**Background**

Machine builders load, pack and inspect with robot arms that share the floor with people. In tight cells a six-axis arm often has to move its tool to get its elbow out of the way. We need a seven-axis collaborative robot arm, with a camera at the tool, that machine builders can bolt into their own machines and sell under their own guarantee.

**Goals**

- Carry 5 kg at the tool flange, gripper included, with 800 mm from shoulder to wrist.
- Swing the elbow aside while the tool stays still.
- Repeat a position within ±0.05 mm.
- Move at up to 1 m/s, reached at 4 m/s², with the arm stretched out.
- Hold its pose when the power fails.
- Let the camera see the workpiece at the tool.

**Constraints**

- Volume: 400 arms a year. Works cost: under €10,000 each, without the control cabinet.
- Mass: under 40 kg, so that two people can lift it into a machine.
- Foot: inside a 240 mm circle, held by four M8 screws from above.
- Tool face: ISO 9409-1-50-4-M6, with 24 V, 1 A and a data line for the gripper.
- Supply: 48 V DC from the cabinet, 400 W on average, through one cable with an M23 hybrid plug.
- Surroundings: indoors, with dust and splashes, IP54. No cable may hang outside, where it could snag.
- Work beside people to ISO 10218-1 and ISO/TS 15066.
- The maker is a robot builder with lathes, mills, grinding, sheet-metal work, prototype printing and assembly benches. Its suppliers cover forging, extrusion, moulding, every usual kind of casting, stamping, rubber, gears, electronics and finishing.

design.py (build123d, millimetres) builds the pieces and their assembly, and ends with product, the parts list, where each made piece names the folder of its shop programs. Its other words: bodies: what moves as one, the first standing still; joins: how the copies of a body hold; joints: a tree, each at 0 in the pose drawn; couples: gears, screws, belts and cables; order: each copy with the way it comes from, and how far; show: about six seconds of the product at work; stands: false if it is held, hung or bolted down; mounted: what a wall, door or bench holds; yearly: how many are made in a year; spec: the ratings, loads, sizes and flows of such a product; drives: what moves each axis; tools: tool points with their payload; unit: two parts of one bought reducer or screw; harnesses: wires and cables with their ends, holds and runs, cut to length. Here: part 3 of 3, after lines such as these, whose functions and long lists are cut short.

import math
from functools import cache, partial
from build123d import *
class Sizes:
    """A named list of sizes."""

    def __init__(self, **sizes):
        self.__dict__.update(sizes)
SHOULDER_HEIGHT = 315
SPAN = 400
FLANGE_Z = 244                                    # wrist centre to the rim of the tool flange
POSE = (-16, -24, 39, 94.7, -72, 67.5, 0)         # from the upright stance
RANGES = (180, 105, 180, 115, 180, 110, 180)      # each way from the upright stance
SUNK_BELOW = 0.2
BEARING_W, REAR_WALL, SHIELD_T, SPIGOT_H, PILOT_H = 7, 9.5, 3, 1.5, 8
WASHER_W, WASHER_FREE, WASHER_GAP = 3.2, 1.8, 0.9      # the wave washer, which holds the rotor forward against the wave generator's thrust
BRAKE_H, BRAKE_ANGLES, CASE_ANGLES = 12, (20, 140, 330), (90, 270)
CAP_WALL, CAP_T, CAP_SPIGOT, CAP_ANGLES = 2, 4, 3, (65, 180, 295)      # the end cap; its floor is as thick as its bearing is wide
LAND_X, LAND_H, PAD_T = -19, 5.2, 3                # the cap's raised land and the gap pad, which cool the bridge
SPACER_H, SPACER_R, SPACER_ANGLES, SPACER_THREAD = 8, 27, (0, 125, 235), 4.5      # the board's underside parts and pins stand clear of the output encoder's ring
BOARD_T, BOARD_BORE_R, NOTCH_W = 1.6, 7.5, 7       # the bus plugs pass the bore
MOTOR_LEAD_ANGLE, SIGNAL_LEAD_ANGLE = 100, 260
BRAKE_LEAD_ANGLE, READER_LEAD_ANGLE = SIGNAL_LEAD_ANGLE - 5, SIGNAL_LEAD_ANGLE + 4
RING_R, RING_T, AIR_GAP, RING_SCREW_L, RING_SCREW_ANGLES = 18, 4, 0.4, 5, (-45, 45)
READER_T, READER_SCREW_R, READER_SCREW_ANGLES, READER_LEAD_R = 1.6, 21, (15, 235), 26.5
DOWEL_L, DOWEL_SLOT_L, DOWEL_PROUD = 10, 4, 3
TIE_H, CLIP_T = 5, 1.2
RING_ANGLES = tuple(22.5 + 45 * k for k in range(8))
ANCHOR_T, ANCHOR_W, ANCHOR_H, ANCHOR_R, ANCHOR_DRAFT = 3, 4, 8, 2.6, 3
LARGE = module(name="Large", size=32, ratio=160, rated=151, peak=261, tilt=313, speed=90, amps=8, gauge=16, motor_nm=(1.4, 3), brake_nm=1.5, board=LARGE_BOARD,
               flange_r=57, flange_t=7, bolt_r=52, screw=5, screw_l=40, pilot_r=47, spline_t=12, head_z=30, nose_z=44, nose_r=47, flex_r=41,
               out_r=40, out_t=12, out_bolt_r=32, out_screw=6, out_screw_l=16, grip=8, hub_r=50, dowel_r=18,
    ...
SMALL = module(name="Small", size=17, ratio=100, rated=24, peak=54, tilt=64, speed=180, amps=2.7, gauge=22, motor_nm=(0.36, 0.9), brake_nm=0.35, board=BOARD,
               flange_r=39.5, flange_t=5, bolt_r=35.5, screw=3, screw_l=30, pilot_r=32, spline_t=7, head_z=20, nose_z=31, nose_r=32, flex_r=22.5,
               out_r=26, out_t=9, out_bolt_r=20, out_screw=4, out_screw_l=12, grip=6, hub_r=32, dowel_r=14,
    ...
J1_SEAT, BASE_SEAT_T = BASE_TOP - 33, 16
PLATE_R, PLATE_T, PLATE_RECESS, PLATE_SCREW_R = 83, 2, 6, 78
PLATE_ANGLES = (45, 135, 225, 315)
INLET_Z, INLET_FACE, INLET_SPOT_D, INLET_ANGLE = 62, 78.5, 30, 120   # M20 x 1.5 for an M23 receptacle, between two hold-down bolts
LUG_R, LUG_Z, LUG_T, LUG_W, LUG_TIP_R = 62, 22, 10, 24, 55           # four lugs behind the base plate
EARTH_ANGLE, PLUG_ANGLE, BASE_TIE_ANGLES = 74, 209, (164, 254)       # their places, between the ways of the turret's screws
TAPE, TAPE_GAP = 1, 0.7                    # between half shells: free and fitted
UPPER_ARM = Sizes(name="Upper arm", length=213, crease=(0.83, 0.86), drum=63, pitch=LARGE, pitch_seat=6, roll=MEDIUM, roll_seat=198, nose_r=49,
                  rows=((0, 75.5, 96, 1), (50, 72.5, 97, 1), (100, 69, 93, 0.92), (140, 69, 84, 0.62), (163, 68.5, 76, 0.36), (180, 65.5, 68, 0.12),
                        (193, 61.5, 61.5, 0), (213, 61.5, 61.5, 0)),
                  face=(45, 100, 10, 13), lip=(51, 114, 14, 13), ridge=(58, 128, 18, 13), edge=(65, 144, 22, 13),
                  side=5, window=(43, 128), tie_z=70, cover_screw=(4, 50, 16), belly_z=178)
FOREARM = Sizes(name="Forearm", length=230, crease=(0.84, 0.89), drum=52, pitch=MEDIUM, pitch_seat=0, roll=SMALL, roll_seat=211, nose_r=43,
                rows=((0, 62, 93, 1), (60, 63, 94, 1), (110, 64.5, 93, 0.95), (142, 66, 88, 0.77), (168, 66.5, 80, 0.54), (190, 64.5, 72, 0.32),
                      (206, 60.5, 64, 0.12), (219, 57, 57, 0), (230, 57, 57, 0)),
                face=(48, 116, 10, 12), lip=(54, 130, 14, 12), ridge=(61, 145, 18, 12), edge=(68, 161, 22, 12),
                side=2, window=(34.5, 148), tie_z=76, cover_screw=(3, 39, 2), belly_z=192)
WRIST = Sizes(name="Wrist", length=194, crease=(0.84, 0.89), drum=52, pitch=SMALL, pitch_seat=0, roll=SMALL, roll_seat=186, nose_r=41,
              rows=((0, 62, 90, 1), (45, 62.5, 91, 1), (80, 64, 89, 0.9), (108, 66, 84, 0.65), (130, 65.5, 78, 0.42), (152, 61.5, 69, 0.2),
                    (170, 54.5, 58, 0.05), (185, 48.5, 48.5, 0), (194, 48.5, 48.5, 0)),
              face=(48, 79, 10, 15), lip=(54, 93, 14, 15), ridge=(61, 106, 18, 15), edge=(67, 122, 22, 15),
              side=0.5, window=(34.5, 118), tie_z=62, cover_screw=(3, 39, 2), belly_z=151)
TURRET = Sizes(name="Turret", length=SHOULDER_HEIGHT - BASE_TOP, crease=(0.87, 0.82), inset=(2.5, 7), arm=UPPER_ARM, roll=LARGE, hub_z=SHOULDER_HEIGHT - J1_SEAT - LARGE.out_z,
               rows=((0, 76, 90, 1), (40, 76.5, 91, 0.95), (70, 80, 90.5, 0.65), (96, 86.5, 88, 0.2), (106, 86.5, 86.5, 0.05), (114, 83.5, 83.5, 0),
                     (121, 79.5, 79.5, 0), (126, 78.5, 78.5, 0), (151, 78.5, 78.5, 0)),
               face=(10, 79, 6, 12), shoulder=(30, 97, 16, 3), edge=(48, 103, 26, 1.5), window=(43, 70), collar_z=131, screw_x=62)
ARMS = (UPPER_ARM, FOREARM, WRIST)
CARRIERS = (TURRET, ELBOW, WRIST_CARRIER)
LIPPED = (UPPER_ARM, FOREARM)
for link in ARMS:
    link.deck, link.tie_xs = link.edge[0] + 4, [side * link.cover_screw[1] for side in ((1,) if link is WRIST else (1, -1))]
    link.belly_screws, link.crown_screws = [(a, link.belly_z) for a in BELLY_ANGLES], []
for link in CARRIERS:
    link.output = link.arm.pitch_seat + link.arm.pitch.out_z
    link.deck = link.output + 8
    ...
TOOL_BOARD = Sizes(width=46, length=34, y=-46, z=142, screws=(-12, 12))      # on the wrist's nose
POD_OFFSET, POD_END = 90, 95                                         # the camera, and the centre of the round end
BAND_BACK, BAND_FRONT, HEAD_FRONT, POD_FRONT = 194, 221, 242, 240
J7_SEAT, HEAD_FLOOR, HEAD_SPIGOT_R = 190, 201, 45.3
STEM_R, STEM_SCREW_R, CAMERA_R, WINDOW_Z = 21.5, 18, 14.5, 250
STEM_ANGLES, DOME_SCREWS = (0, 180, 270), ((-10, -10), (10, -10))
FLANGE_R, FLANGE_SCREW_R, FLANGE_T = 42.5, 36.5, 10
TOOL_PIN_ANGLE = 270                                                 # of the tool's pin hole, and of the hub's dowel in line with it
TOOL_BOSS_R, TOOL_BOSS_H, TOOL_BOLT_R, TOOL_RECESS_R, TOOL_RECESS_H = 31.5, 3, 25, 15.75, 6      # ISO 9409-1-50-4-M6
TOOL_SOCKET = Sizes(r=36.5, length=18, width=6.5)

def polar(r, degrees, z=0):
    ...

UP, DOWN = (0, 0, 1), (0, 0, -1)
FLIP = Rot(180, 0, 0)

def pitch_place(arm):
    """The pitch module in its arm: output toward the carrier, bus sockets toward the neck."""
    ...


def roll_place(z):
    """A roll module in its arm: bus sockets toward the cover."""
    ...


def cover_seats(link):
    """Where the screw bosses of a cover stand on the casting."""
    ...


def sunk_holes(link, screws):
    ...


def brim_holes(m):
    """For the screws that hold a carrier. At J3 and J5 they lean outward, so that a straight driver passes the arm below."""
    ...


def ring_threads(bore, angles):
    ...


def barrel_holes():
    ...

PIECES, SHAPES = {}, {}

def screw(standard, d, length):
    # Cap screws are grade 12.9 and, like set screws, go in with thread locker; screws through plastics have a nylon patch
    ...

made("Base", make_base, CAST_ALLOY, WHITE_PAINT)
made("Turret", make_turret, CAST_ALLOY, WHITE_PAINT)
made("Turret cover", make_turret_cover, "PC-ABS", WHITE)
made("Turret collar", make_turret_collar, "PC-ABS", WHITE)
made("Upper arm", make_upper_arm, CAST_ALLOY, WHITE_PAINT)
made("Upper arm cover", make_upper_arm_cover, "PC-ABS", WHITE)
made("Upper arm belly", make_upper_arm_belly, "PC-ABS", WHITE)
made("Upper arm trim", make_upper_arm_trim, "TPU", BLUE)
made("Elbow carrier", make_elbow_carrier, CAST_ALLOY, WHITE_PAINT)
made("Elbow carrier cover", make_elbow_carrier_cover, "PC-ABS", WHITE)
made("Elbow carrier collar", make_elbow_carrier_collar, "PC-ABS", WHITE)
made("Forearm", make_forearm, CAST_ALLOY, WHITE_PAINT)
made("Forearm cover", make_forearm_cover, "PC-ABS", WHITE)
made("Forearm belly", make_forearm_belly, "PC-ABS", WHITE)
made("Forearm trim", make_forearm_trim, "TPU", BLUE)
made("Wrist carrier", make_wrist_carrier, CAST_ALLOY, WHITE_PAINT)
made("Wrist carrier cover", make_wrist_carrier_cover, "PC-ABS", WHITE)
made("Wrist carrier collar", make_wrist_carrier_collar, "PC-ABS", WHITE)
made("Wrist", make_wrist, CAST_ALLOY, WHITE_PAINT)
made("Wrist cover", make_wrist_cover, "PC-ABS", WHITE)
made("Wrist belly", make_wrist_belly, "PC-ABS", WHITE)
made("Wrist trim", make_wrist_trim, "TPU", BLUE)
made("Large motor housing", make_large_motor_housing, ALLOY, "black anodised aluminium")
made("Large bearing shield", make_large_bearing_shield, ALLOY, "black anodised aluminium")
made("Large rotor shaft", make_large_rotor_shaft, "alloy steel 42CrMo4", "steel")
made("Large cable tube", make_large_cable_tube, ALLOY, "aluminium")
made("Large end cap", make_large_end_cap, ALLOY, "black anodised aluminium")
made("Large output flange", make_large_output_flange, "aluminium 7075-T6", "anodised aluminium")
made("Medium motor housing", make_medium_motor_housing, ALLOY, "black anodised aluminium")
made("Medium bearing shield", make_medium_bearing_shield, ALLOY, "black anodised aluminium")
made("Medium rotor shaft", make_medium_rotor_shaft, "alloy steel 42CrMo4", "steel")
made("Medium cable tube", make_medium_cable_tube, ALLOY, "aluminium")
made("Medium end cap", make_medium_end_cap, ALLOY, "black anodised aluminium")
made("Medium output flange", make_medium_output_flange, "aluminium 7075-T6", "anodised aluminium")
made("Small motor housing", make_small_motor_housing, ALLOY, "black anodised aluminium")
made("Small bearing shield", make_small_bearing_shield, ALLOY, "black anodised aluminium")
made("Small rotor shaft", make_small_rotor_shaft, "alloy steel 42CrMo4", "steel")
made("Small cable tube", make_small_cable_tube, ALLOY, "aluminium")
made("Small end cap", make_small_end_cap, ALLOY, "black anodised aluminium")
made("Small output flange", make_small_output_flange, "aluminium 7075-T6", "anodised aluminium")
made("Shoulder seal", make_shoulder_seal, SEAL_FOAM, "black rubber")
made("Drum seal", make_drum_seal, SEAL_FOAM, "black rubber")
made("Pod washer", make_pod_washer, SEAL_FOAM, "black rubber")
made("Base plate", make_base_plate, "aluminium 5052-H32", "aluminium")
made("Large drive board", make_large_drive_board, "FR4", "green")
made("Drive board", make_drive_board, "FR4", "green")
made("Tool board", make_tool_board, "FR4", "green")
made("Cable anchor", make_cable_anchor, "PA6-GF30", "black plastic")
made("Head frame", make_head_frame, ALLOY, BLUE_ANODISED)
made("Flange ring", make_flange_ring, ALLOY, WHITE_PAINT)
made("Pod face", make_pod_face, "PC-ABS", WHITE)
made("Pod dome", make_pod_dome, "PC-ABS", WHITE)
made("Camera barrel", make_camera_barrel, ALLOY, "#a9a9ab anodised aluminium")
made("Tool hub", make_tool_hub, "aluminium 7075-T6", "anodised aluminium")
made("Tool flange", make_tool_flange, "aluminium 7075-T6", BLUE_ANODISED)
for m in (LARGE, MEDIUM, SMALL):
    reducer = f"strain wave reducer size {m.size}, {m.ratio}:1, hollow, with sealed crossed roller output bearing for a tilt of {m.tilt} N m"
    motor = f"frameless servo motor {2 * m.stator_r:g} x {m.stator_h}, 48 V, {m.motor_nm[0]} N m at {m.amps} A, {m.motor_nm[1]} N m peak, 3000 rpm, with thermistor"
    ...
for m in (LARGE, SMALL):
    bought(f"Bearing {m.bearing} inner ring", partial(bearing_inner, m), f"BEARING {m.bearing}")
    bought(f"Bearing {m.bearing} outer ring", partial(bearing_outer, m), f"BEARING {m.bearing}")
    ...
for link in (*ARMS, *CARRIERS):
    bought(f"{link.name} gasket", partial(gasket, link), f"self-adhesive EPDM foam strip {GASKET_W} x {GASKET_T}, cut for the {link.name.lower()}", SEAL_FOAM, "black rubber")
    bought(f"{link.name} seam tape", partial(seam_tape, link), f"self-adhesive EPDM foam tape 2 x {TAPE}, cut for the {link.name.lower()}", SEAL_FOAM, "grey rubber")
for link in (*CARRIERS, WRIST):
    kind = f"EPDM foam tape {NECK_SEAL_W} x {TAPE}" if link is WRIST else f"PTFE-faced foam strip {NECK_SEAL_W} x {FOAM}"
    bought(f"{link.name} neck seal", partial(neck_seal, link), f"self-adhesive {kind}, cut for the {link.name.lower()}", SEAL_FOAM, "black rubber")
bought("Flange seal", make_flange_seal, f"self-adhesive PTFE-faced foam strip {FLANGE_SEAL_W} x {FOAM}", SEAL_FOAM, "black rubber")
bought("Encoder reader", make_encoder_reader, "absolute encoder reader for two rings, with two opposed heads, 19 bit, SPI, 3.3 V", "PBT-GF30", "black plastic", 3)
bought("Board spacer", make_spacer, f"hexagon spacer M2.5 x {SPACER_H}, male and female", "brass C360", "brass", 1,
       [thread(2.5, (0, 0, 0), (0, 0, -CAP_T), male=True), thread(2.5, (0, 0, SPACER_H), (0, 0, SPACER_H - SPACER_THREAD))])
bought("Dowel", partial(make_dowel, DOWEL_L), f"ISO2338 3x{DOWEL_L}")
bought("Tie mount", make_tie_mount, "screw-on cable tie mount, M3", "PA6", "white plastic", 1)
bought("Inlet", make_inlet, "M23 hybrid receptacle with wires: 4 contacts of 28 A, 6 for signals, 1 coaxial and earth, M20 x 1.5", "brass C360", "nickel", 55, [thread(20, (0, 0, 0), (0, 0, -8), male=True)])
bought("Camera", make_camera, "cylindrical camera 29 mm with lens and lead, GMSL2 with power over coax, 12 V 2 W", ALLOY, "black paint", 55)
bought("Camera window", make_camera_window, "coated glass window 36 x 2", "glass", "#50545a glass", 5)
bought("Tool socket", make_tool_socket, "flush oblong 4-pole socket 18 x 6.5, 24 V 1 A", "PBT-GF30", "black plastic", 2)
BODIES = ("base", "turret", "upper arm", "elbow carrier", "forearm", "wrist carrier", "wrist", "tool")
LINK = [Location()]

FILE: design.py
for number, angle in enumerate(POSE):
    LINK.append(LINK[-1] * (Location((0, 0, SPAN if number > 1 else SHOULDER_HEIGHT), (0, angle, 0)) if number % 2 else Rot(0, 0, angle)))
PLACES, MEMBERS, JOINS, ORDER = {}, {body: [] for body in BODIES}, [], []


def spot(frame, point):
    return [round(v, 4) for v in Plane(frame).from_local_coords(Vector(point))]


def way(frame, direction):
    return [round(v, 7) for v in Plane(frame).from_local_coords(Vector(direction)) - frame.position]


def put(piece, place, body):
    """Adds a copy, and gives its name."""
    PLACES.setdefault(piece, []).append(place)
    name = f"{piece}-{len(PLACES[piece])}"
    MEMBERS.setdefault(body, []).append(name)
    return name


def step(names, frame, direction, travel):
    return {"put": [names] if isinstance(names, str) else list(names), "from": way(frame, direction), "travel": travel}


def ring_of(piece, frame, r, z, angles, body, turn=Location()):
    return [put(piece, frame * Pos(polar(r, a, z)) * turn, body) for a in angles]


def screws_in(holes, piece, frame, body, below=SUNK_BELOW, travel=45):
    """A screw in each hole, each at a step of its own."""
    return [step(put(piece, frame * Plane(h.at + h.along * below, z_dir=-h.along).location, body), frame, -h.along, travel) for h in holes]


def joint_module(number, m, case, case_body, output, out_body):
    """Places a joint module and builds it on the bench; case and output are its frame on its two links."""
    j = Sizes(name=f"J{number}", m=m, case=case, output=output, case_body=case_body, out_body=out_body, rotor_body=f"J{number} rotor")
    fixed = lambda piece, z=0: put(piece, case * Pos(0, 0, z), case_body)
    spinning = lambda piece, z=0: put(piece, case * Pos(0, 0, z), j.rotor_body)
    driven = lambda piece, z=0: put(piece, output * Pos(0, 0, z), out_body)
    front, back = partial(step, frame=case, direction=UP, travel=90), partial(step, frame=case, direction=DOWN, travel=120)
    shaft_d, tube_d, rear_z, top = f"{2 * m.shaft_r:g}", f"{2 * m.tube.r:.0f}", m.floor_z - BEARING_W, m.board_z - BOARD_T

    housing, j.stator, shield = fixed(f"{m.name} motor housing"), fixed(f"{m.name} stator"), fixed(f"{m.name} bearing shield")
    washer, seal = fixed(f"Wave washer {m.bearing}", rear_z - WASHER_GAP), fixed(f"Shaft seal {shaft_d}", m.spline_z + SPIGOT_H - 5)
    shaft, j.rotor = spinning(f"{m.name} rotor shaft"), spinning(f"{m.name} rotor")
    rear_bearing, front_bearing = ([spinning(f"Bearing {m.bearing} inner ring", z), fixed(f"Bearing {m.bearing} outer ring", z)] for z in (rear_z, m.bearing_z))
    j.cam, j.cup, j.inner = spinning(f"{m.name} wave generator"), driven(f"{m.name} flexspline"), driven(f"{m.name} crossed roller inner ring")
    reducer = [fixed(f"{m.name} circular spline"), fixed(f"{m.name} crossed roller outer ring"), j.inner, j.cup]
    j.brake, disc, tube = fixed(f"{m.name} brake"), spinning(f"{m.name} brake disc"), driven(f"{m.name} cable tube")
    clip, lip = spinning(f"Circlip {2 * m.end_r:g}", m.ring_z), put(f"Shaft seal {2 * m.journal_r:g}", output * Pos(0, 0, m.seal_z) * FLIP, out_body)
    cap, j.reader = fixed(f"{m.name} end cap"), fixed("Encoder reader", m.cap_floor)
    tube_bearing = [driven(f"Bearing {m.tube.bearing} inner ring", m.cap_back), fixed(f"Bearing {m.tube.bearing} outer ring", m.cap_back)]
    motor_ring, output_ring = spinning(f"Motor encoder ring {shaft_d}", m.shaft_back), put(f"Output encoder ring {tube_d}", case * Pos(0, 0, m.tube_back), out_body)
    set_screws = lambda r, angles, z, body: screws_in(ring_threads(r, angles), screw("ISO4026", 2.5, RING_SCREW_L), case * Pos(0, 0, z), body, RING_R - r - RING_SCREW_L)
    pad = put(f"Gap pad {m.board.pad[0]}", case * Pos(LAND_X, 0, m.cap_back - LAND_H), case_body)
    j.top = case * Pos(0, 0, top) * FLIP
    j.board, j.anchor = put(m.board.name, j.top * Pos(0, 0, -BOARD_T), case_body), put("Cable anchor", j.top, case_body)
    board_screws = [*ring_of(screw("ISO4762", 2.5, 5), case, SPACER_R, top, SPACER_ANGLES[:1], case_body, FLIP),
                    *ring_of(screw("ISO4762", 2.5, 8), case, SPACER_R, top - ANCHOR_T, SPACER_ANGLES[1:], case_body, FLIP)]
    j.last = board_screws[-1]
    # The output's dowel is pressed in before seal and tube, while an anvil reaches the inner ring through the flexspline's bore: no bearing takes the force.
    pinning = dowel(output * Pos(m.dowel_r, 0, m.out_z + DOWEL_PROUD - DOWEL_L), j.inner, out_body)

    JOINS.extend([a, b, "glue"] for a, b in ((j.stator, housing), (j.rotor, shaft), (tube, j.inner), (pad, cap)))
    JOINS.extend([a, b, "press"] for a, b in ((rear_bearing[0], shaft), (front_bearing[0], shaft), (j.cam, shaft), (tube_bearing[1], cap), (seal, shield), (lip, j.cup)))
    ORDER.extend([
        {"group": f"{j.name} rotor", "steps": [{"put": [shaft]}, back(j.rotor), front(front_bearing)]},
        {"group": f"{j.name} shield", "steps": [{"put": [shield]}, front(seal)]},
        {"group": f"{j.name} gear", "steps": [{"put": reducer}, pinning, back(lip), back(tube)]},
        {"group": f"{j.name} cap", "steps": [{"put": [cap]}, front(j.reader),
                                             front(ring_of(screw("ISO4762", 2, 5), case, READER_SCREW_R, m.cap_floor + READER_T, READER_SCREW_ANGLES, case_body))]},
        {"group": j.name, "steps": [
            {"put": [housing]}, front(washer), front(rear_bearing), front(j.stator), front(f"@{j.name} rotor"), front(f"@{j.name} shield"), front(j.cam), front(clip),
            front(f"@{j.name} gear", travel=130), front(ring_of(screw("ISO4762", m.screw, m.head_z), case, m.bolt_r, m.head_z, CASE_ANGLES, case_body)),
            back([j.brake, disc]), back(ring_of(screw("ISO4762", 3, 12), case, m.brake_screw_r, m.back_z - 6, BRAKE_ANGLES, case_body, FLIP)),
            back(motor_ring), *set_screws(m.flat_r, [0], m.shaft_back, j.rotor_body),
            back(f"@{j.name} cap"), back(ring_of(screw("ISO4762", 3, 25), case, m.cap_screw_r, m.cap_back + 1, CAP_ANGLES, case_body, FLIP)),
            back(tube_bearing), back(output_ring), *set_screws(m.tube.seat, RING_SCREW_ANGLES, m.tube_back, out_body), back(pad),
            back(ring_of("Board spacer", case, SPACER_R, m.cap_back, SPACER_ANGLES, case_body, FLIP)), back(j.board), back(j.anchor), back(board_screws)]}])
    return j


def dowel(place, seat, body):
    pin = put("Dowel", place, body)
    JOINS.append([pin, seat, "press"])      # m6 in H7, with retaining compound
    return step(pin, place, UP, 50)


def seat_dowel(m, casting, frame, body, depth=6):
    return dowel(frame * Pos(m.bolt_r, 0, -depth), casting, body)


def mount(j):
    """A module goes into its seat from the output side."""
    m = j.m
    screws = ring_of(screw("ISO4762", m.screw, m.screw_l), j.case, m.bolt_r, m.head_z, RING_ANGLES, j.case_body)
    j.mounted = screws[-1]
    return [step(f"@{j.name}", j.case, UP, 150), step(screws, j.case, UP, 60)]


def fasten_output(j):
    """The pilot centres the piece, and the output's dowel, which is seen through its slot, clocks it."""
    m = j.m
    return [step(ring_of(screw("ISO4762", m.out_screw, m.out_screw_l), j.output, m.out_bolt_r, m.out_z + m.grip, RING_ANGLES, j.out_body), j.output, UP, 30)]


def fit_output_flange(j, piece):
    j.flange = put(piece, j.output * Pos(0, 0, j.m.out_z), j.out_body)
    return [step(j.flange, j.output, UP, 30), *fasten_output(j)]


def fit_carrier(carrier, j):
    """A carrier goes onto the pilot of a roll joint's flange, then onto its dowel, and is screwed from below: the turret through the base."""
    brim, frame = j.m.brim, j.output * Pos(0, 0, j.m.out_z)
    return [dowel(frame * Pos(brim.dowel_r, 0, brim.z + DOWEL_PROUD - DOWEL_L), j.flange, j.out_body), step(carrier.copy, frame, UP, 60),
            *screws_in(brim_holes(j.m), screw("ISO4762", brim.screw, brim.screw_l), frame, j.out_body, 0, 45 if brim.lean else 200)]


def deck_saddles(link):
    return [link.frame * Plane((x, -link.deck, link.tie_z), x_dir=DOWN, z_dir=(0, -1, 0)).location for x in link.tie_xs]

def fit_tie_mounts(link):
    link.ties = [put("Tie mount", place, link.body) for place in link.saddles]
    screws = [put(screw("ISO7380", 3, 8), place * Pos(0, 0, 2), link.body) for place in link.saddles]
    return [step(names, link.saddles[0], UP, 30) for names in (link.ties, screws)]


def fit_covers(link):
    """Trim and gasket go round the casting; the half shells get their tapes and are screwed on."""
    frame, body, sunk = link.frame, link.body, screw("ISO10642", 3, 8)
    belly_side, lid_side = partial(step, frame=frame, direction=(0, 1, 0), travel=110), partial(step, frame=frame, direction=(0, -1, 0), travel=110)
    shell, lid, strip = (put(f"{link.name} {piece}", frame, body) for piece in ("belly" if link in ARMS else "collar", "cover", "gasket"))
    tapes = [put(f"{link.name} seam tape", frame * Location((0, -TAPE / 2, 0), (0, 0, a)), body) for a in (0, 180)]
    necks = [] if link in LIPPED else [put(f"{link.name} neck seal", frame * Rot(0, 0, a), body) for a in (0, 180)]
    screws = [put(screw("ISO7380", link.cover_screw[0], 8), frame * Location((x, y - 2, z), (90, 0, 0)), body) for x, y, z in cover_seats(link)]
    JOINS.extend([a, b, "glue"] for a, b in ((strip, link.copy), *((tape, shell) for tape in tapes), *zip(necks, (shell, lid))))
    # The trim is a closed band that is stretched over the casting
    bumper = [{"put": [put(f"{link.name} trim", frame, body)], "in_place": "opened"}] if link in ARMS else []
    return [*bumper, {"put": [strip], "in_place": "wound"},
            {"group": f"{body} shell", "steps": [{"put": [shell]}, *map(lid_side, necks[:1]), lid_side(tapes)]}, belly_side(f"@{body} shell"),
            *screws_in(sunk_holes(link, link.belly_screws), sunk, frame, body),
            *([{"group": f"{body} lid", "steps": [{"put": [lid]}, belly_side(necks[1])]}, lid_side(f"@{body} lid")] if necks else [lid_side(lid)]),
            lid_side(screws, travel=40), *screws_in(sunk_holes(link, link.crown_screws), sunk, frame, body)]


# base and J1
base = put("Base", LINK[0], "base")
INLET_PLACE = Plane(polar(INLET_FACE, INLET_ANGLE, INLET_Z), x_dir=UP, z_dir=polar(1, INLET_ANGLE)).location
inlet = put("Inlet", INLET_PLACE, "base")
earth = put(screw("ISO4762", 4, 10), Pos(polar(LUG_R, EARTH_ANGLE, LUG_Z - 0.8)) * FLIP, "base")
FOOT = Sizes(body="base", saddles=[Plane(polar(LUG_R, a, LUG_Z), x_dir=polar(1, a + turn), z_dir=DOWN).location for a, turn in zip(BASE_TIE_ANGLES, (100, -100))])
AXES = [joint_module(1, LARGE, Location((0, 0, J1_SEAT), (0, 0, 90)), "base", LINK[1] * Pos(0, 0, J1_SEAT), "turret")]
ORDER += [{"put": [base]}, step(inlet, INLET_PLACE, UP, 40), step(earth, LINK[0], DOWN, 40), *fit_tie_mounts(FOOT), seat_dowel(LARGE, base, AXES[0].case, "base"),
          *mount(AXES[0]), *fit_output_flange(AXES[0], "Large output flange")]

# three times: a carrier, then an arm with its two modules
for number, carrier, arm in zip((2, 4, 6), CARRIERS, ARMS):
    carrier.body, arm.body, arm.frame = BODIES[number - 1], BODIES[number], LINK[number]
    carrier.frame = LINK[number - 1] * Pos(0, 0, SHOULDER_HEIGHT if carrier is TURRET else SPAN) * FLIP
    arm.saddles, carrier.saddles = deck_saddles(arm), deck_saddles(carrier)
    seat = J7_SEAT if arm is WRIST else arm.roll_seat
    pitch = joint_module(number, arm.pitch, arm.frame * pitch_place(arm), arm.body, carrier.frame * Rot(0, 0, 180) * pitch_place(arm), carrier.body)
    roll = joint_module(number + 1, arm.roll, arm.frame * roll_place(seat), arm.body, LINK[number + 1] * Pos(0, 0, seat), BODIES[number + 1])
    AXES += [pitch, roll]
    arm.copy, carrier.copy = put(arm.name, arm.frame, arm.body), put(carrier.name, carrier.frame, carrier.body)
    steps = [{"put": [arm.copy]}, seat_dowel(arm.pitch, arm.copy, pitch.case, arm.body), *mount(pitch),
             seat_dowel(arm.roll, arm.copy, arm.frame * roll_place(arm.roll_seat), arm.body, 3.5 if arm is WRIST else 6)]
    if arm is WRIST:
        TOOL_BOARD_PLACE = arm.frame * Location((0, TOOL_BOARD.y, TOOL_BOARD.z), (90, 0, 0))
        steps += [step(put("Tool board", TOOL_BOARD_PLACE, "wrist"), TOOL_BOARD_PLACE, UP, 60),
                  step([put(screw("ISO4762", 2.5, 8), TOOL_BOARD_PLACE * Pos(0, y, BOARD_T), "wrist") for y in TOOL_BOARD.screws], TOOL_BOARD_PLACE, UP, 50),
                  step(put("Head frame", arm.frame, "wrist"), arm.frame, UP, 30)]
    steps += [*fit_tie_mounts(arm), *mount(roll), *fit_output_flange(roll, "Tool hub" if arm is WRIST else f"{roll.m.name} output flange")]
    wiper = put("Shoulder seal" if carrier is TURRET else "Drum seal", carrier.frame * Location((0, carrier.rim, 0), (-90, 0, 0)), carrier.body)
    JOINS.append([wiper, carrier.copy, "glue"])
    ORDER += [*fit_carrier(carrier, AXES[number - 2]), *fit_tie_mounts(carrier), step(wiper, carrier.frame, (0, 1, 0), 100),
              {"group": arm.body, "steps": steps}, step(f"@{arm.body}", arm.frame, (0, -1, 0), 200), *fasten_output(pitch)]
    carrier.last = ORDER[-1]["put"][-1]

# head, tool flange and covers
head, pod, tool = LINK[6], LINK[6] * Pos(0, -POD_OFFSET, 0), LINK[7]
barrel, glass, camera = put("Camera barrel", pod, "wrist"), put("Camera window", pod, "wrist"), put("Camera", pod, "wrist")
flange, tool_socket = put("Tool flange", tool, "tool"), put("Tool socket", tool * Pos(0, TOOL_SOCKET.r, FLANGE_Z - FLANGE_T), "tool")
pod_washer, flange_seal = put("Pod washer", pod * Pos(0, 0, POD_FRONT + TAPE_GAP - TAPE), "wrist"), put("Flange seal", tool * Pos(0, 0, J7_SEAT + SMALL.out_z), "tool")
JOINS += [[a, b, "glue"] for a, b in ((glass, barrel), (pod_washer, barrel), (tool_socket, flange), (flange_seal, AXES[-1].flange), (put("Flange ring", head, "wrist"), "Head frame-1"))]
ORDER += [
    {"put": [flange_seal], "in_place": "wound"}, step("Flange ring-1", head, UP, 40),
    {"group": "pod", "steps": [{"put": [barrel]}, step(glass, pod, UP, 40), step(pod_washer, pod, DOWN, 60), step(put("Pod face", head, "wrist"), pod, DOWN, 60),
                               step(camera, pod, DOWN, 60),
                               *screws_in(barrel_holes().side, screw("ISO4026", 3, 6), pod, "wrist", STEM_R - CAMERA_R - 6)]},
    step("@pod", pod, UP, 60), step(ring_of(screw("ISO4762", 3, 10), pod, STEM_SCREW_R, BAND_BACK + 3, STEM_ANGLES, "wrist", FLIP), pod, DOWN, 14),
    dowel(tool * Pos(polar(FLANGE_SCREW_R, TOOL_PIN_ANGLE, FLANGE_Z - FLANGE_T + DOWEL_PROUD - DOWEL_L)), AXES[-1].flange, "tool"),
    {"group": "flange", "steps": [{"put": [flange]}, step(tool_socket, tool, UP, 20)]},
    step("@flange", tool, UP, 30), step(ring_of(screw("ISO4762", 4, 12), tool, FLANGE_SCREW_R, FLANGE_Z - 4.5, RING_ANGLES, "tool"), tool, UP, 30)]
for link in (*ARMS, *CARRIERS):
    ORDER += fit_covers(link)
ORDER += [step(put("Pod dome", pod, "wrist"), pod, (0, -0.6, -0.8), 60),
          step([put(screw("ISO7380", 3, 8), pod * Pos(x, y, BAND_BACK - 2) * FLIP, "wrist") for x, y in DOME_SCREWS], pod, DOWN, 30),
          step(put("Base plate", Pos(0, 0, PLATE_RECESS - PLATE_T), "base"), LINK[0], DOWN, 20),
          step(ring_of(screw("ISO7380", 3, 8), LINK[0], PLATE_SCREW_R, PLATE_RECESS - PLATE_T, PLATE_ANGLES, "base", FLIP), LINK[0], DOWN, 20)]

# ================================================================ wiring
# The control cabinet gives four rails of 48 V, a protective extra-low voltage, through the inlet. The base is earthed.
# +48V: the bridges alone, on two feeds. One serves J1 and J2 (9 A lifting, 18 A at most for a moment), the other J3 to J7 (8 A and 23 A).
#   Their AWG16 bears 9.6 A where all four wires pass J1 and J2, and their XT30 plugs 15 A, or 30 A for a minute.
#   Each feed has a 9 A electronic breaker, with a 9 A time-lag fuse as its fail-safe. The breaker opens after 10 s at 9.5 A, after 0.5 s at 18 to 23 A
#   (a ramp lasts 0.25 s; the wire gains under 1 K), and at once from 30 A.
#   The cabinet's chopper is on the arm's side of the breakers and contactors, so it holds the rail under 54 V with these open too.
# +48V_GATE, 0.2 A: stop channel 1, the only supply of the gate drivers.
# +48V_BRAKE, 0.3 A and 1.4 A to lift: stop channel 2, the only supply of the brakes and of the gate drivers' enable pins.
# +48V_AUX, 0.8 A: never switched, and backed by a battery. The boards make their 3.3 V and the tool's 24 V, 1 A from it.
#   These three are fused at 2 A and return through the feeds. Nothing in the arm joins them to +48V, so a motor cannot keep them up.
# Stop: the drives ramp to rest, and after 0.5 s the safety relay opens both channels and the contactors, whatever the drives do.
# Release: a hold-to-run button gives +48V_BRAKE alone, from the battery. With the bridges dead, the brake of the joint chosen on
#   the pendant then lifts, and one person can move that joint by hand.
# Each drive board takes its orders on the CAN pair, which ends on the tool board; the tool has an RS-485 pair of its own.
#   Both are twisted pairs from plug to plug. A reference wire runs with the CAN pair; it is grounded in the cabinet, and on each board through
#   100 ohms and 100 nF, so it carries 5 mA at most. Pin 6, the hard ground, is wired only as the tool board's return.
# It parts on the boards of J1, J2, J4 and J6, which lie open under a cover: each carries
#   two U.FL receptacles on one track, and the cables have locking plugs.
# Through the joints the wires and pairs are fine-stranded, PTFE-covered and loose, so that each twists by itself. Ties are heat-stabilised.
# The inlet's own leads all end in the base, in plugs or a lug that pass its M20 hole one by one.
POWER, SIGNALS = ("GND", "+48V"), ("+48V_AUX", "CAN_REF", "CANH", "CANL", "+48V_GATE", "GND", "-", "+48V_BRAKE")
MOTOR_LEADS, BRAKE_LEADS, READER_LEADS = ("U", "V", "W"), ("+48V_BRAKE", "BRAKE"), ("+3V3", "GND", "SCK", "MISO", "CS1", "CS2")
THERMISTOR_LEADS, TOOL_FEED, TOOL_LEADS = ("T_MOTOR", "GND"), ("+48V_AUX", "-", "CANH", "CANL", "-", "GND"), ("TOOL24", "GND", "RS485_A", "RS485_B")
PAIRED = ("CANH", "CANL", "RS485_A", "RS485_B")
COLOURS = {"GND": "black", "CAN_REF": "grey", "CANH": "yellow", "CANL": "green", "+48V_GATE": "orange", "+48V_BRAKE": "violet", "U": "brown", "V": "black", "W": "grey", "BRAKE": "blue",
           "SCK": "yellow", "MISO": "green", "CS1": "white", "CS2": "blue", "T_MOTOR": "white", "RS485_A": "white", "RS485_B": "blue"}
AMPS = {"+48V_AUX": 0.8, "+48V_GATE": 0.2, "+48V_BRAKE": 0.3, "BRAKE": 0.2, "+3V3": 0.06, "TOOL24": 1}
FEED_AMPS = (9, 8, 8, 7, 3, 2.5, 1)      # into each drive board, lifting
FEED_WIRE, SIGNAL_WIRE = "AWG16 PTFE flex", "AWG26 PTFE flex"
COAX_D, PAIR_D, BUS_R = 0.81, 1.75, 2.9
TOOL_SOCKETS = {"J1": (-12.5, -11.5), "J2": (11, -11.5)}
LEAD_CUTS = {"motor": (110, 95), "thermistor": (70, 80), "brake": (60, 60), "encoders": (50, 65)}      # in a large module, and in the others
CUT = {      # free length of each stretch
    **{f"{j.name} {name}": [lengths[j.m is not LARGE]] for j in AXES for name, lengths in LEAD_CUTS.items()},
    "Feed": [85], "Signals": [70], "Earth": [80], "Second feed": [90, 33], "Video": [50],
    "Bus to J2": [45, 60, 265, 190, 45, 60, 50, 50, 33, 125, 100, 115], "Bus to J3": [80, 120],
    "Bus to J4": [45, 60, 250, 195, 45, 60, 55, 70, 145], "Bus to J5": [75, 120], "Feed to J5": [90, 115],
    "Bus to J6": [45, 60, 245, 185, 42, 60, 50, 65, 145], "Bus to J7": [145], "Feed to J7": [145],
    "Bus to the tool board": [100], "Tool": [110, 158], "Camera": [55, 145, 100]}
HARNESSES = []


def plug(board, reference, **words):
    return {"board": board, "ref": reference, **words}


def leads(piece, frame, at, out, row, pitch):
    return {"on": piece, "by": "lead", "at": spot(frame, at), "out": way(frame, out), "row": way(frame, row), "pitch": pitch}


def through(frame, *points):
    return [spot(frame, p) for p in points]


def wires(nets, size, a="a", b="b", amps=None, ground=None):
    """One wire from pin to pin for each net that is not in a pair; ground is what its return carries, if it has one of its own."""
    carried = {**AMPS, "GND": ground, **dict.fromkeys(("-", *PAIRED))}
    return [[net, f"{a}.{pin}", f"{b}.{pin}", f"{size} {COLOURS.get(net, 'red')}", load] for pin, net in enumerate(nets, 1) if (load := amps or carried.get(net, 0.02))]


def pair(nets, a="a", b="b"):
    """The two data wires of a plug, twisted with a lay of 20 mm and without a jacket."""
    return [{"kind": "2xAWG26 PTFE flex twisted pair, torsion-rated", "d": PAIR_D, "from": a, "to": b,
             "cores": [[net, str(pin), str(pin), COLOURS[net], 0.05] for pin, net in enumerate(nets, 1) if net in PAIRED]}]


def coax(a, b):
    return [{"kind": "torsion-rated micro coax", "d": COAX_D, "from": a, "to": b, "amps": 0.2}]


def harness(name, after, ends, stretches, cores, holds=None, cables=(), cover=None):
    """A stretch is two ends or holds, with the points along which it is led between them."""
    runs = [[start, length, *points, end] for (start, points, end), length in zip(stretches, CUT[name], strict=True)]
    HARNESSES.append({"name": name, "after": after, "ends": ends, "holds": holds or {}, "runs": [{"via": run, "cover": cover} if cover else run for run in runs],
                      "wires": cores, "cables": list(cables)})


def anchor_tie(j, r=BUS_R, **words):
    return {"tie": j.anchor, "at": spot(j.top, (r - ANCHOR_R, 0, 4.8)), "along": way(j.top, UP), **words}


def saddle_tie(link, along=1, side=0, r=BUS_R):
    return {"tie": link.ties[side], "at": spot(link.saddles[side], (8, 0, TIE_H + r)), "along": way(link.saddles[side], (along, 0, 0))}


def arch(j, start, socket, height):
    """A bow over a drive board, from a point on it to an upright socket."""
    a, b = Vector(start), Vector(j.m.board.sockets[socket])
    return through(j.top, *(a + (b - a) * share + Vector(0, 0, height - drop) for share, drop in ((0.1, 4), (0.5, 0), (0.9, 4))))


def feed_loop(j, socket):
    """From the anchor round to the mouth of a power socket."""
    y = j.m.board.sockets[socket][1]
    return through(j.top, (2, 0.15 * y, 14), (12, 0.7 * y, 17), (25, y, 15), (30, y, 8))


def inlet_leads(x, y, pitch):
    return leads(inlet, INLET_PLACE, (x, y, -16), DOWN, (0, 1, 0), pitch)


def video_plug(j, socket, **words):
    """The cable of J10 leaves toward the board's bore, that of J9 toward its rim."""
    return plug(j.board, socket, exit=way(j.top, (1 if socket == "J9" else -1, 0, 0)), keyed="label", **words)


def video_loop(j):
    """From the anchor down to the inner receptacle."""
    return through(j.top, (-0.5, -1, 12), (-1, -6, 15), (1.5, -8, 8), (8, -7.5, 2.5))


def video_exit(arm, j):
    """From the outer receptacle up to the tie mount on an arm's deck."""
    return through(j.top, (32, -8.5, 3)) + through(arm.frame, (arm.tie_xs[0] - 8, -arm.deck - 4, arm.tie_z - 22))


def inline_plug(side, **words):
    """One half of the second feed's plug pair, which lies flat on a lug of the base between two ties."""
    return {"on": base, "by": "XT30", "at": list(polar(LUG_R, PLUG_ANGLE, LUG_Z - 2.8)), "out": list(polar(side, PLUG_ANGLE + 90)), "row": list(polar(1, PLUG_ANGLE)), **words}


for j in AXES:
    m, large = j.m, j.m is LARGE
    motor_notch, signal_notch = (polar(m.board.notch_r, -a) for a in (MOTOR_LEAD_ANGLE, SIGNAL_LEAD_ANGLE))
    motor_way = through(j.top, (-14, -30, 12), (-34, -18, 14), (-44, -6, 8)) if large else arch(j, motor_notch, "J3", 23)
    for name, piece, at, out, pitch, socket, points, cores in (
            ("motor", j.stator, (m.lead_r - 0.7, MOTOR_LEAD_ANGLE, m.stator_back), DOWN, 1.7, "J3", through(j.top, motor_notch) + motor_way,
             wires(MOTOR_LEADS, f"AWG{m.gauge} PTFE", amps=m.amps)),
            ("thermistor", j.stator, (m.lead_r + 2.1, MOTOR_LEAD_ANGLE, m.stator_back), DOWN, 0.8, "J6", through(j.top, motor_notch) + arch(j, motor_notch, "J6", 12),
             wires(THERMISTOR_LEADS, "AWG30 PTFE", ground=0.02)),
            ("brake", j.brake, (m.brake_r, BRAKE_LEAD_ANGLE, m.brake_z + 3), polar(1, BRAKE_LEAD_ANGLE, -2), 1, "J4", through(j.top, signal_notch) + arch(j, signal_notch, "J4", 13),
             wires(BRAKE_LEADS, "AWG26 PTFE", amps=0.2)),
            ("encoders", j.reader, (READER_LEAD_R, READER_LEAD_ANGLE, m.cap_floor), DOWN, 0.8, "J5", through(j.top, signal_notch) + arch(j, signal_notch, "J5", 15),
             wires(READER_LEADS, "AWG30 PTFE", ground=0.06))):
        harness(f"{j.name} {name}", j.last, {"a": leads(piece, j.case, polar(*at), out, polar(1, at[1] + 90), pitch), "b": plug(j.board, socket, fitted_in_place=piece == j.stator)},
                [("a", points, "b")], cores, cover="twisted")

first = AXES[0]
harness("Feed", first.mounted, {"a": inlet_leads(-4, 0, 3), "b": plug(first.board, "J7")}, [("a", through(first.top, (45, 20, 10)), "b")], wires(POWER, FEED_WIRE, amps=FEED_AMPS[0]))
harness("Signals", first.mounted, {"a": inlet_leads(-1, 0, 1.2), "b": plug(first.board, "J1")}, [("a", through(first.top, (40, -15, 16), (24, -4, 24)), "b")], wires(SIGNALS, SIGNAL_WIRE),
        cables=pair(SIGNALS))
harness("Second feed", first.mounted, {"a": inlet_leads(2.5, -2.5, 3), "b": inline_plug(-1)},
        [("a", through(LINK[0], polar(52, INLET_ANGLE + 8, 52), polar(56, INLET_ANGLE + 18, 24)), "tie"), ("tie", [], "b")], wires(POWER, FEED_WIRE, amps=FEED_AMPS[2]),
        {"tie": saddle_tie(FOOT, 1, 0, 2)})
harness("Video", first.mounted, {"a": inlet_leads(-4, 5.5, 1), "b": video_plug(first, "J9")}, [("a", through(first.top, (40, -12, 3)), "b")], [], cables=coax("a", "b"))
harness("Earth", first.mounted,
        {"a": inlet_leads(3, 4.5, 1), "b": {"on": earth, "by": "ring M4", "at": list(polar(LUG_R, EARTH_ANGLE, LUG_Z)), "out": list(polar(1, EARTH_ANGLE + 125)), "row": list(DOWN)}},
        [("a", through(LINK[0], polar(51, INLET_ANGLE - 6, 54), polar(52, INLET_ANGLE - 2, 34)), "b")], [["PE", "a.1", "b.1", "1.5 mm2 flex green-yellow", 0]])

for carrier, arm, number in zip(CARRIERS, ARMS, (2, 4, 6)):
    below, pitch, roll = AXES[number - 2:number + 1]
    level, sill, board_z = -carrier.deck - TIE_H - BUS_R, carrier.window[1], (arm.frame.inverse() * roll.top).position.Z
    early, descent = {"after": below.last}, through(arm.frame, (-20, -68, board_z - 35), (-16, -46, board_z - 10))
    ends = {"signals in": plug(below.board, "J2", **early), "feed in": plug(below.board, "J8", **early),
            "signals out": plug(pitch.board, "J2"), "feed out": plug(pitch.board, "J7"), "video out": video_plug(pitch, "J10")}
    stretches = [("signals in", arch(below, (0, 0), "J2", 20)[::-1], "tie1"), ("feed in", feed_loop(below, "J8")[::-1], "tie1"),
                 ("tie1", through(below.case, (0, 0, 0)) + through(carrier.frame, (0, 0, carrier.hub_top), (0, -12, sill + 28), (0, 8 - carrier.deck, sill + 20), (0, level, sill + 2)), "tie2"),
                 ("tie2", through(carrier.frame, (0, level - 2, 14), (0, -carrier.deck, 0)) + through(pitch.case, (0, 0, 0)), "tie3"),
                 ("tie3", arch(pitch, (0, 0), "J2", 20), "signals out"), ("tie3", feed_loop(pitch, "J7"), "feed out"),
                 ("tie3", video_loop(pitch), "video out")]
    holds = {"tie1": anchor_tie(below, **early), "tie2": saddle_tie(carrier), "tie3": anchor_tie(pitch)}
    cores = wires(SIGNALS, SIGNAL_WIRE, "signals in", "signals out") + wires(POWER, FEED_WIRE, "feed in", "feed out", FEED_AMPS[number - 1])
    if arm is UPPER_ARM:      # the second feed passes the boards of J1 and J2 by
        ends.update({"video in": video_plug(below, "J10", **early), "riser in": inline_plug(1, mates="Second feed.b"), "riser out": plug(roll.board, "J7")})
        stretches += [("video in", video_loop(below)[::-1], "tie1"), ("riser in", [], "tie0"), ("tie0", through(below.top, (-58, 2, 42), (-38, 14, 43), (-14, 5, 39), (-2, 0, 26)), "tie1"),
                      ("tie3", through(pitch.top, (2, 4, 18), (22, 34, 20)), "tie4"), ("tie4", descent, "riser out")]
        holds.update(tie0=saddle_tie(FOOT, -1, 1, 2), tie4=saddle_tie(arm, -1, 1))
        cores += wires(POWER, FEED_WIRE, "riser in", "riser out", FEED_AMPS[number])
    else:
        last_arm, last_pitch = ARMS[number // 2 - 2], AXES[number - 3]
        ends["video in"], holds["tie0"] = video_plug(last_pitch, "J9"), saddle_tie(last_arm, -1, 0, COAX_D / 2)
        stretches += [("video in", video_exit(last_arm, last_pitch), "tie0"), ("tie0", through(below.top, (66, -22, 42), (24, 6, 28), (4, 2, 20)), "tie1")]
    harness(f"Bus to {pitch.name}", carrier.last, ends, stretches, cores, holds, coax("video in", "video out") + pair(SIGNALS, "signals in", "signals out"))

    start, end = through(arm.frame, (6, -80, 34)), through(arm.frame, (8, -50, board_z - 22), (2, -28, board_z - 20))
    harness(f"Bus to {roll.name}", roll.mounted, {"a": plug(pitch.board, "J1", keyed="label"), "b": plug(roll.board, "J1", after=roll.last, keyed="label")},
            [("a", start, "tie"), ("tie", end, "b")] if arm is not WRIST else [("a", start + through(arm.frame, (4, -70, 80)) + end, "b")], wires(SIGNALS, SIGNAL_WIRE),
            {"tie": saddle_tie(arm, -1)} if arm is not WRIST else None, pair(SIGNALS), cover="twisted")
    if arm is not UPPER_ARM:
        harness(f"Feed to {roll.name}", roll.mounted, {"a": plug(pitch.board, "J8"), "b": plug(roll.board, "J7", after=roll.last)},
                [("a", through(arm.frame, (8, -72, 42), (-26, -76, 46)), "tie"), ("tie", descent, "b")] if arm is FOREARM
                else [("a", through(arm.frame, (14, -62, 55), (-14, -62, board_z - 35), (-16, -42, board_z - 12)), "b")],
                wires(POWER, FEED_WIRE, amps=FEED_AMPS[number]), {"tie": saddle_tie(arm, -1, 1)} if arm is FOREARM else None, cover="twisted")

last = AXES[-1]
harness("Bus to the tool board", last.mounted, {"a": plug(last.board, "J2", after=last.last), "b": plug("Tool board-1", "J1")},
        [("a", through(head, (-4, -20, 105), (-10, -45, 101), (-12, -64, 108), (-12, -68, 122)), "b")], wires(TOOL_FEED, SIGNAL_WIRE, ground=0.8),
        cables=pair(TOOL_FEED), cover="twisted")
harness("Tool", "@flange", {"a": plug("Tool board-1", "J2", fitted_in_place=True),
                            "b": leads(tool_socket, tool, (0, TOOL_SOCKET.r - TOOL_SOCKET.width / 2, FLANGE_Z - FLANGE_T + 2.5), (0, -1, 0), (1, 0, 0), 1)},
        [("a", through(head, (11, -66, 122), (11, -62, 108), (10, -30, 104), (3, -4, 110)), "tie"), ("tie", through(tool, (0, 0, J7_SEAT), (0, 1, 228), (0, 12, 236.5)), "b")],
        wires(TOOL_LEADS, SIGNAL_WIRE, ground=1), {"tie": anchor_tie(last, 1.4)}, pair(TOOL_LEADS))
harness("Camera", "@pod", {"a": video_plug(AXES[5], "J9"), "b": leads(camera, pod, (0, 0, HEAD_FLOOR), DOWN, (1, 0, 0), 1)},
        [("a", video_exit(WRIST, AXES[5]), "tie"), ("tie", through(head, (34, -75, 85), (26, -64, 125), (14, -54, 160)), "tape"),
         ("tape", through(head, (10, -41.5, 186), (10, -41.5, 200), (5, -53, 208), (0, -64, 199), (0, -73, 190), (0, -86, 189)), "b")],
        [], {"tie": saddle_tie(WRIST, -1, 0, COAX_D / 2), "tape": {"by": "tape", "on": WRIST.copy, "at": spot(head, (10, -40.6, 178)), "along": way(head, UP)}}, coax("a", "b"))


def copies(piece):
    shape = SHAPES[piece]()
    return [place * shape for place in PLACES[piece]]


if __name__ == "__main__":
    assembly = Compound(children=[
        *copies("Base"),  # Base
        *copies("Turret"),  # Turret
        *copies("Turret cover"),  # Turret cover
        *copies("Turret collar"),  # Turret collar
        *copies("Upper arm"),  # Upper arm
        *copies("Upper arm cover"),  # Upper arm cover
        *copies("Upper arm belly"),  # Upper arm belly
        *copies("Upper arm trim"),  # Upper arm trim
        *copies("Elbow carrier"),  # Elbow carrier
        *copies("Elbow carrier cover"),  # Elbow carrier cover
        *copies("Elbow carrier collar"),  # Elbow carrier collar
        *copies("Forearm"),  # Forearm
        *copies("Forearm cover"),  # Forearm cover
        *copies("Forearm belly"),  # Forearm belly
        *copies("Forearm trim"),  # Forearm trim
        *copies("Wrist carrier"),  # Wrist carrier
        *copies("Wrist carrier cover"),  # Wrist carrier cover
        *copies("Wrist carrier collar"),  # Wrist carrier collar
        *copies("Wrist"),  # Wrist
        *copies("Wrist cover"),  # Wrist cover
        *copies("Wrist belly"),  # Wrist belly
        *copies("Wrist trim"),  # Wrist trim
        *copies("Large motor housing"),  # Large motor housing
        *copies("Large bearing shield"),  # Large bearing shield
        *copies("Large rotor shaft"),  # Large rotor shaft
        *copies("Large cable tube"),  # Large cable tube
        *copies("Large end cap"),  # Large end cap
        *copies("Large output flange"),  # Large output flange
        *copies("Medium motor housing"),  # Medium motor housing
        *copies("Medium bearing shield"),  # Medium bearing shield
        *copies("Medium rotor shaft"),  # Medium rotor shaft
        *copies("Medium cable tube"),  # Medium cable tube
        *copies("Medium end cap"),  # Medium end cap
        *copies("Medium output flange"),  # Medium output flange
        *copies("Small motor housing"),  # Small motor housing
        *copies("Small bearing shield"),  # Small bearing shield
        *copies("Small rotor shaft"),  # Small rotor shaft
        *copies("Small cable tube"),  # Small cable tube
        *copies("Small end cap"),  # Small end cap
        *copies("Small output flange"),  # Small output flange
        *copies("Shoulder seal"),  # Shoulder seal
        *copies("Drum seal"),  # Drum seal
        *copies("Pod washer"),  # Pod washer
        *copies("Base plate"),  # Base plate
        *copies("Large drive board"),  # Large drive board
        *copies("Drive board"),  # Drive board
        *copies("Tool board"),  # Tool board
        *copies("Cable anchor"),  # Cable anchor
        *copies("Head frame"),  # Head frame
        *copies("Flange ring"),  # Flange ring
        *copies("Pod face"),  # Pod face
        *copies("Pod dome"),  # Pod dome
        *copies("Camera barrel"),  # Camera barrel
        *copies("Tool hub"),  # Tool hub
        *copies("Tool flange"),  # Tool flange
        *copies("Large circular spline"),  # Large circular spline
        *copies("Large flexspline"),  # Large flexspline
        *copies("Large wave generator"),  # Large wave generator
        *copies("Large crossed roller outer ring"),  # Large crossed roller outer ring
        *copies("Large crossed roller inner ring"),  # Large crossed roller inner ring
        *copies("Large stator"),  # Large stator
        *copies("Large rotor"),  # Large rotor
        *copies("Large brake"),  # Large brake
        *copies("Large brake disc"),  # Large brake disc
        *copies("Medium circular spline"),  # Medium circular spline
        *copies("Medium flexspline"),  # Medium flexspline
        *copies("Medium wave generator"),  # Medium wave generator
        *copies("Medium crossed roller outer ring"),  # Medium crossed roller outer ring
        *copies("Medium crossed roller inner ring"),  # Medium crossed roller inner ring
        *copies("Medium stator"),  # Medium stator
        *copies("Medium rotor"),  # Medium rotor
        *copies("Medium brake"),  # Medium brake
        *copies("Medium brake disc"),  # Medium brake disc
        *copies("Small circular spline"),  # Small circular spline
        *copies("Small flexspline"),  # Small flexspline
        *copies("Small wave generator"),  # Small wave generator
        *copies("Small crossed roller outer ring"),  # Small crossed roller outer ring
        *copies("Small crossed roller inner ring"),  # Small crossed roller inner ring
        *copies("Small stator"),  # Small stator
        *copies("Small rotor"),  # Small rotor
        *copies("Small brake"),  # Small brake
        *copies("Small brake disc"),  # Small brake disc
        *copies("Bearing 6805 inner ring"),  # Bearing 6805 inner ring
        *copies("Bearing 6805 outer ring"),  # Bearing 6805 outer ring
        *copies("Wave washer 6805"),  # Wave washer 6805
        *copies("Bearing 6703 inner ring"),  # Bearing 6703 inner ring
        *copies("Bearing 6703 outer ring"),  # Bearing 6703 outer ring
        *copies("Circlip 24"),  # Circlip 24
        *copies("Gap pad 15"),  # Gap pad 15
        *copies("Shaft seal 25"),  # Shaft seal 25
        *copies("Shaft seal 22"),  # Shaft seal 22
        *copies("Motor encoder ring 25"),  # Motor encoder ring 25
        *copies("Output encoder ring 18"),  # Output encoder ring 18
        *copies("Bearing 6804 inner ring"),  # Bearing 6804 inner ring
        *copies("Bearing 6804 outer ring"),  # Bearing 6804 outer ring
        *copies("Wave washer 6804"),  # Wave washer 6804
        *copies("Bearing 6702 inner ring"),  # Bearing 6702 inner ring
        *copies("Bearing 6702 outer ring"),  # Bearing 6702 outer ring
        *copies("Circlip 19"),  # Circlip 19
        *copies("Gap pad 9"),  # Gap pad 9
        *copies("Shaft seal 20"),  # Shaft seal 20
        *copies("Shaft seal 18"),  # Shaft seal 18
        *copies("Motor encoder ring 20"),  # Motor encoder ring 20
        *copies("Output encoder ring 16"),  # Output encoder ring 16
        *copies("Upper arm gasket"),  # Upper arm gasket
        *copies("Upper arm seam tape"),  # Upper arm seam tape
        *copies("Forearm gasket"),  # Forearm gasket
        *copies("Forearm seam tape"),  # Forearm seam tape
        *copies("Wrist gasket"),  # Wrist gasket
        *copies("Wrist seam tape"),  # Wrist seam tape
        *copies("Turret gasket"),  # Turret gasket
        *copies("Turret seam tape"),  # Turret seam tape
        *copies("Elbow carrier gasket"),  # Elbow carrier gasket
        *copies("Elbow carrier seam tape"),  # Elbow carrier seam tape
        *copies("Wrist carrier gasket"),  # Wrist carrier gasket
        *copies("Wrist carrier seam tape"),  # Wrist carrier seam tape
        *copies("Turret neck seal"),  # Turret neck seal
        *copies("Elbow carrier neck seal"),  # Elbow carrier neck seal
        *copies("Wrist carrier neck seal"),  # Wrist carrier neck seal
        *copies("Wrist neck seal"),  # Wrist neck seal
        *copies("Flange seal"),  # Flange seal
        *copies("Encoder reader"),  # Encoder reader
        *copies("Board spacer"),  # Board spacer
        *copies("Dowel"),  # Dowel
        *copies("Tie mount"),  # Tie mount
        *copies("Inlet"),  # Inlet
        *copies("Camera"),  # Camera
        *copies("Camera window"),  # Camera window
        *copies("Tool socket"),  # Tool socket
        *copies("Cap screw M4x10"),  # Cap screw M4x10
        *copies("Cap screw M2.5x5"),  # Cap screw M2.5x5
        *copies("Cap screw M2.5x8"),  # Cap screw M2.5x8
        *copies("Cap screw M2x5"),  # Cap screw M2x5
        *copies("Cap screw M5x30"),  # Cap screw M5x30
        *copies("Cap screw M3x12"),  # Cap screw M3x12
        *copies("Set screw M2.5x5"),  # Set screw M2.5x5
        *copies("Cap screw M3x25"),  # Cap screw M3x25
        *copies("Cap screw M5x40"),  # Cap screw M5x40
        *copies("Cap screw M6x16"),  # Cap screw M6x16
        *copies("Cap screw M4x25"),  # Cap screw M4x25
        *copies("Button screw M3x8"),  # Button screw M3x8
        *copies("Cap screw M4x35"),  # Cap screw M4x35
        *copies("Cap screw M5x16"),  # Cap screw M5x16
        *copies("Cap screw M5x20"),  # Cap screw M5x20
        *copies("Cap screw M3x20"),  # Cap screw M3x20
        *copies("Cap screw M3x30"),  # Cap screw M3x30
        *copies("Cap screw M4x12"),  # Cap screw M4x12
        *copies("Cap screw M4x30"),  # Cap screw M4x30
        *copies("Set screw M3x6"),  # Set screw M3x6
        *copies("Cap screw M3x10"),  # Cap screw M3x10
        *copies("Countersunk screw M3x8"),  # Countersunk screw M3x8
        *copies("Button screw M4x8"),  # Button screw M4x8
    ])


def stance(*angles):
    return {f"J{k + 1}": round(angle - drawn, 1) for k, (angle, drawn) in enumerate(zip(angles, POSE))}

product = {
    "name": "Seven-axis collaborative robot arm",
    "yearly": 400,
    "pieces": PIECES,
    "bodies": MEMBERS,
    "joins": JOINS,
    # The controller limits the ranges, and the force where two links close on each other.
    "joints": [*({"name": j.name, "type": "hinge", "on": BODIES[k], "moves": BODIES[k + 1], "at": spot(j.case, (0, 0, j.m.nose_z - 4)), "axis": way(j.case, UP),
                  "range": [round(-RANGES[k] - POSE[k], 1), round(RANGES[k] - POSE[k], 1)]} for k, j in enumerate(AXES)),
               *({"name": j.rotor_body, "type": "hinge", "on": j.case_body, "moves": j.rotor_body, "at": spot(j.case, (0, 0, 0)), "axis": way(j.case, UP)} for j in AXES)],
    "couples": [{"follows": j.rotor_body, "drive": j.name, "ratio": j.m.ratio * (1 if k % 2 else -1), "between": [j.cam, j.cup], "unit": True} for k, j in enumerate(AXES)],
    "drives": [{"joint": j.name, "by": [j.stator, j.rotor], "rated": j.m.rated, "peak": j.m.peak, "speed": j.m.speed, "brake": True} for j in AXES],
    "tools": [{"on": flange, "at": spot(tool, (0, 0, FLANGE_Z + TOOL_BOSS_H)), "payload_kg": 5}],
    "harnesses": HARNESSES,
    "order": ORDER,
    "show": [{"move": stance(-60, 20, 0, 80, 0, 80, 0), "seconds": 1.6},
             {"move": stance(-60, 42, 0, 85, 0, 53, 0), "seconds": 0.8},
             {"move": stance(-60, 20, 0, 80, 0, 80, -90), "seconds": 0.8},
             {"move": stance(20, 30, 45, 75, -21, 84, 100), "seconds": 1.6},
             {"move": stance(20, 48, 40, 80, -34, 58, 100), "seconds": 0.8},
             {"move": stance(*POSE), "seconds": 1.6}],
    "stands": False,
    "mounted": [base],
    "spec": {"grams": 34000, "volts": 48, "watts": 400, "mates": [[flange, "PCD 50"]]},
}
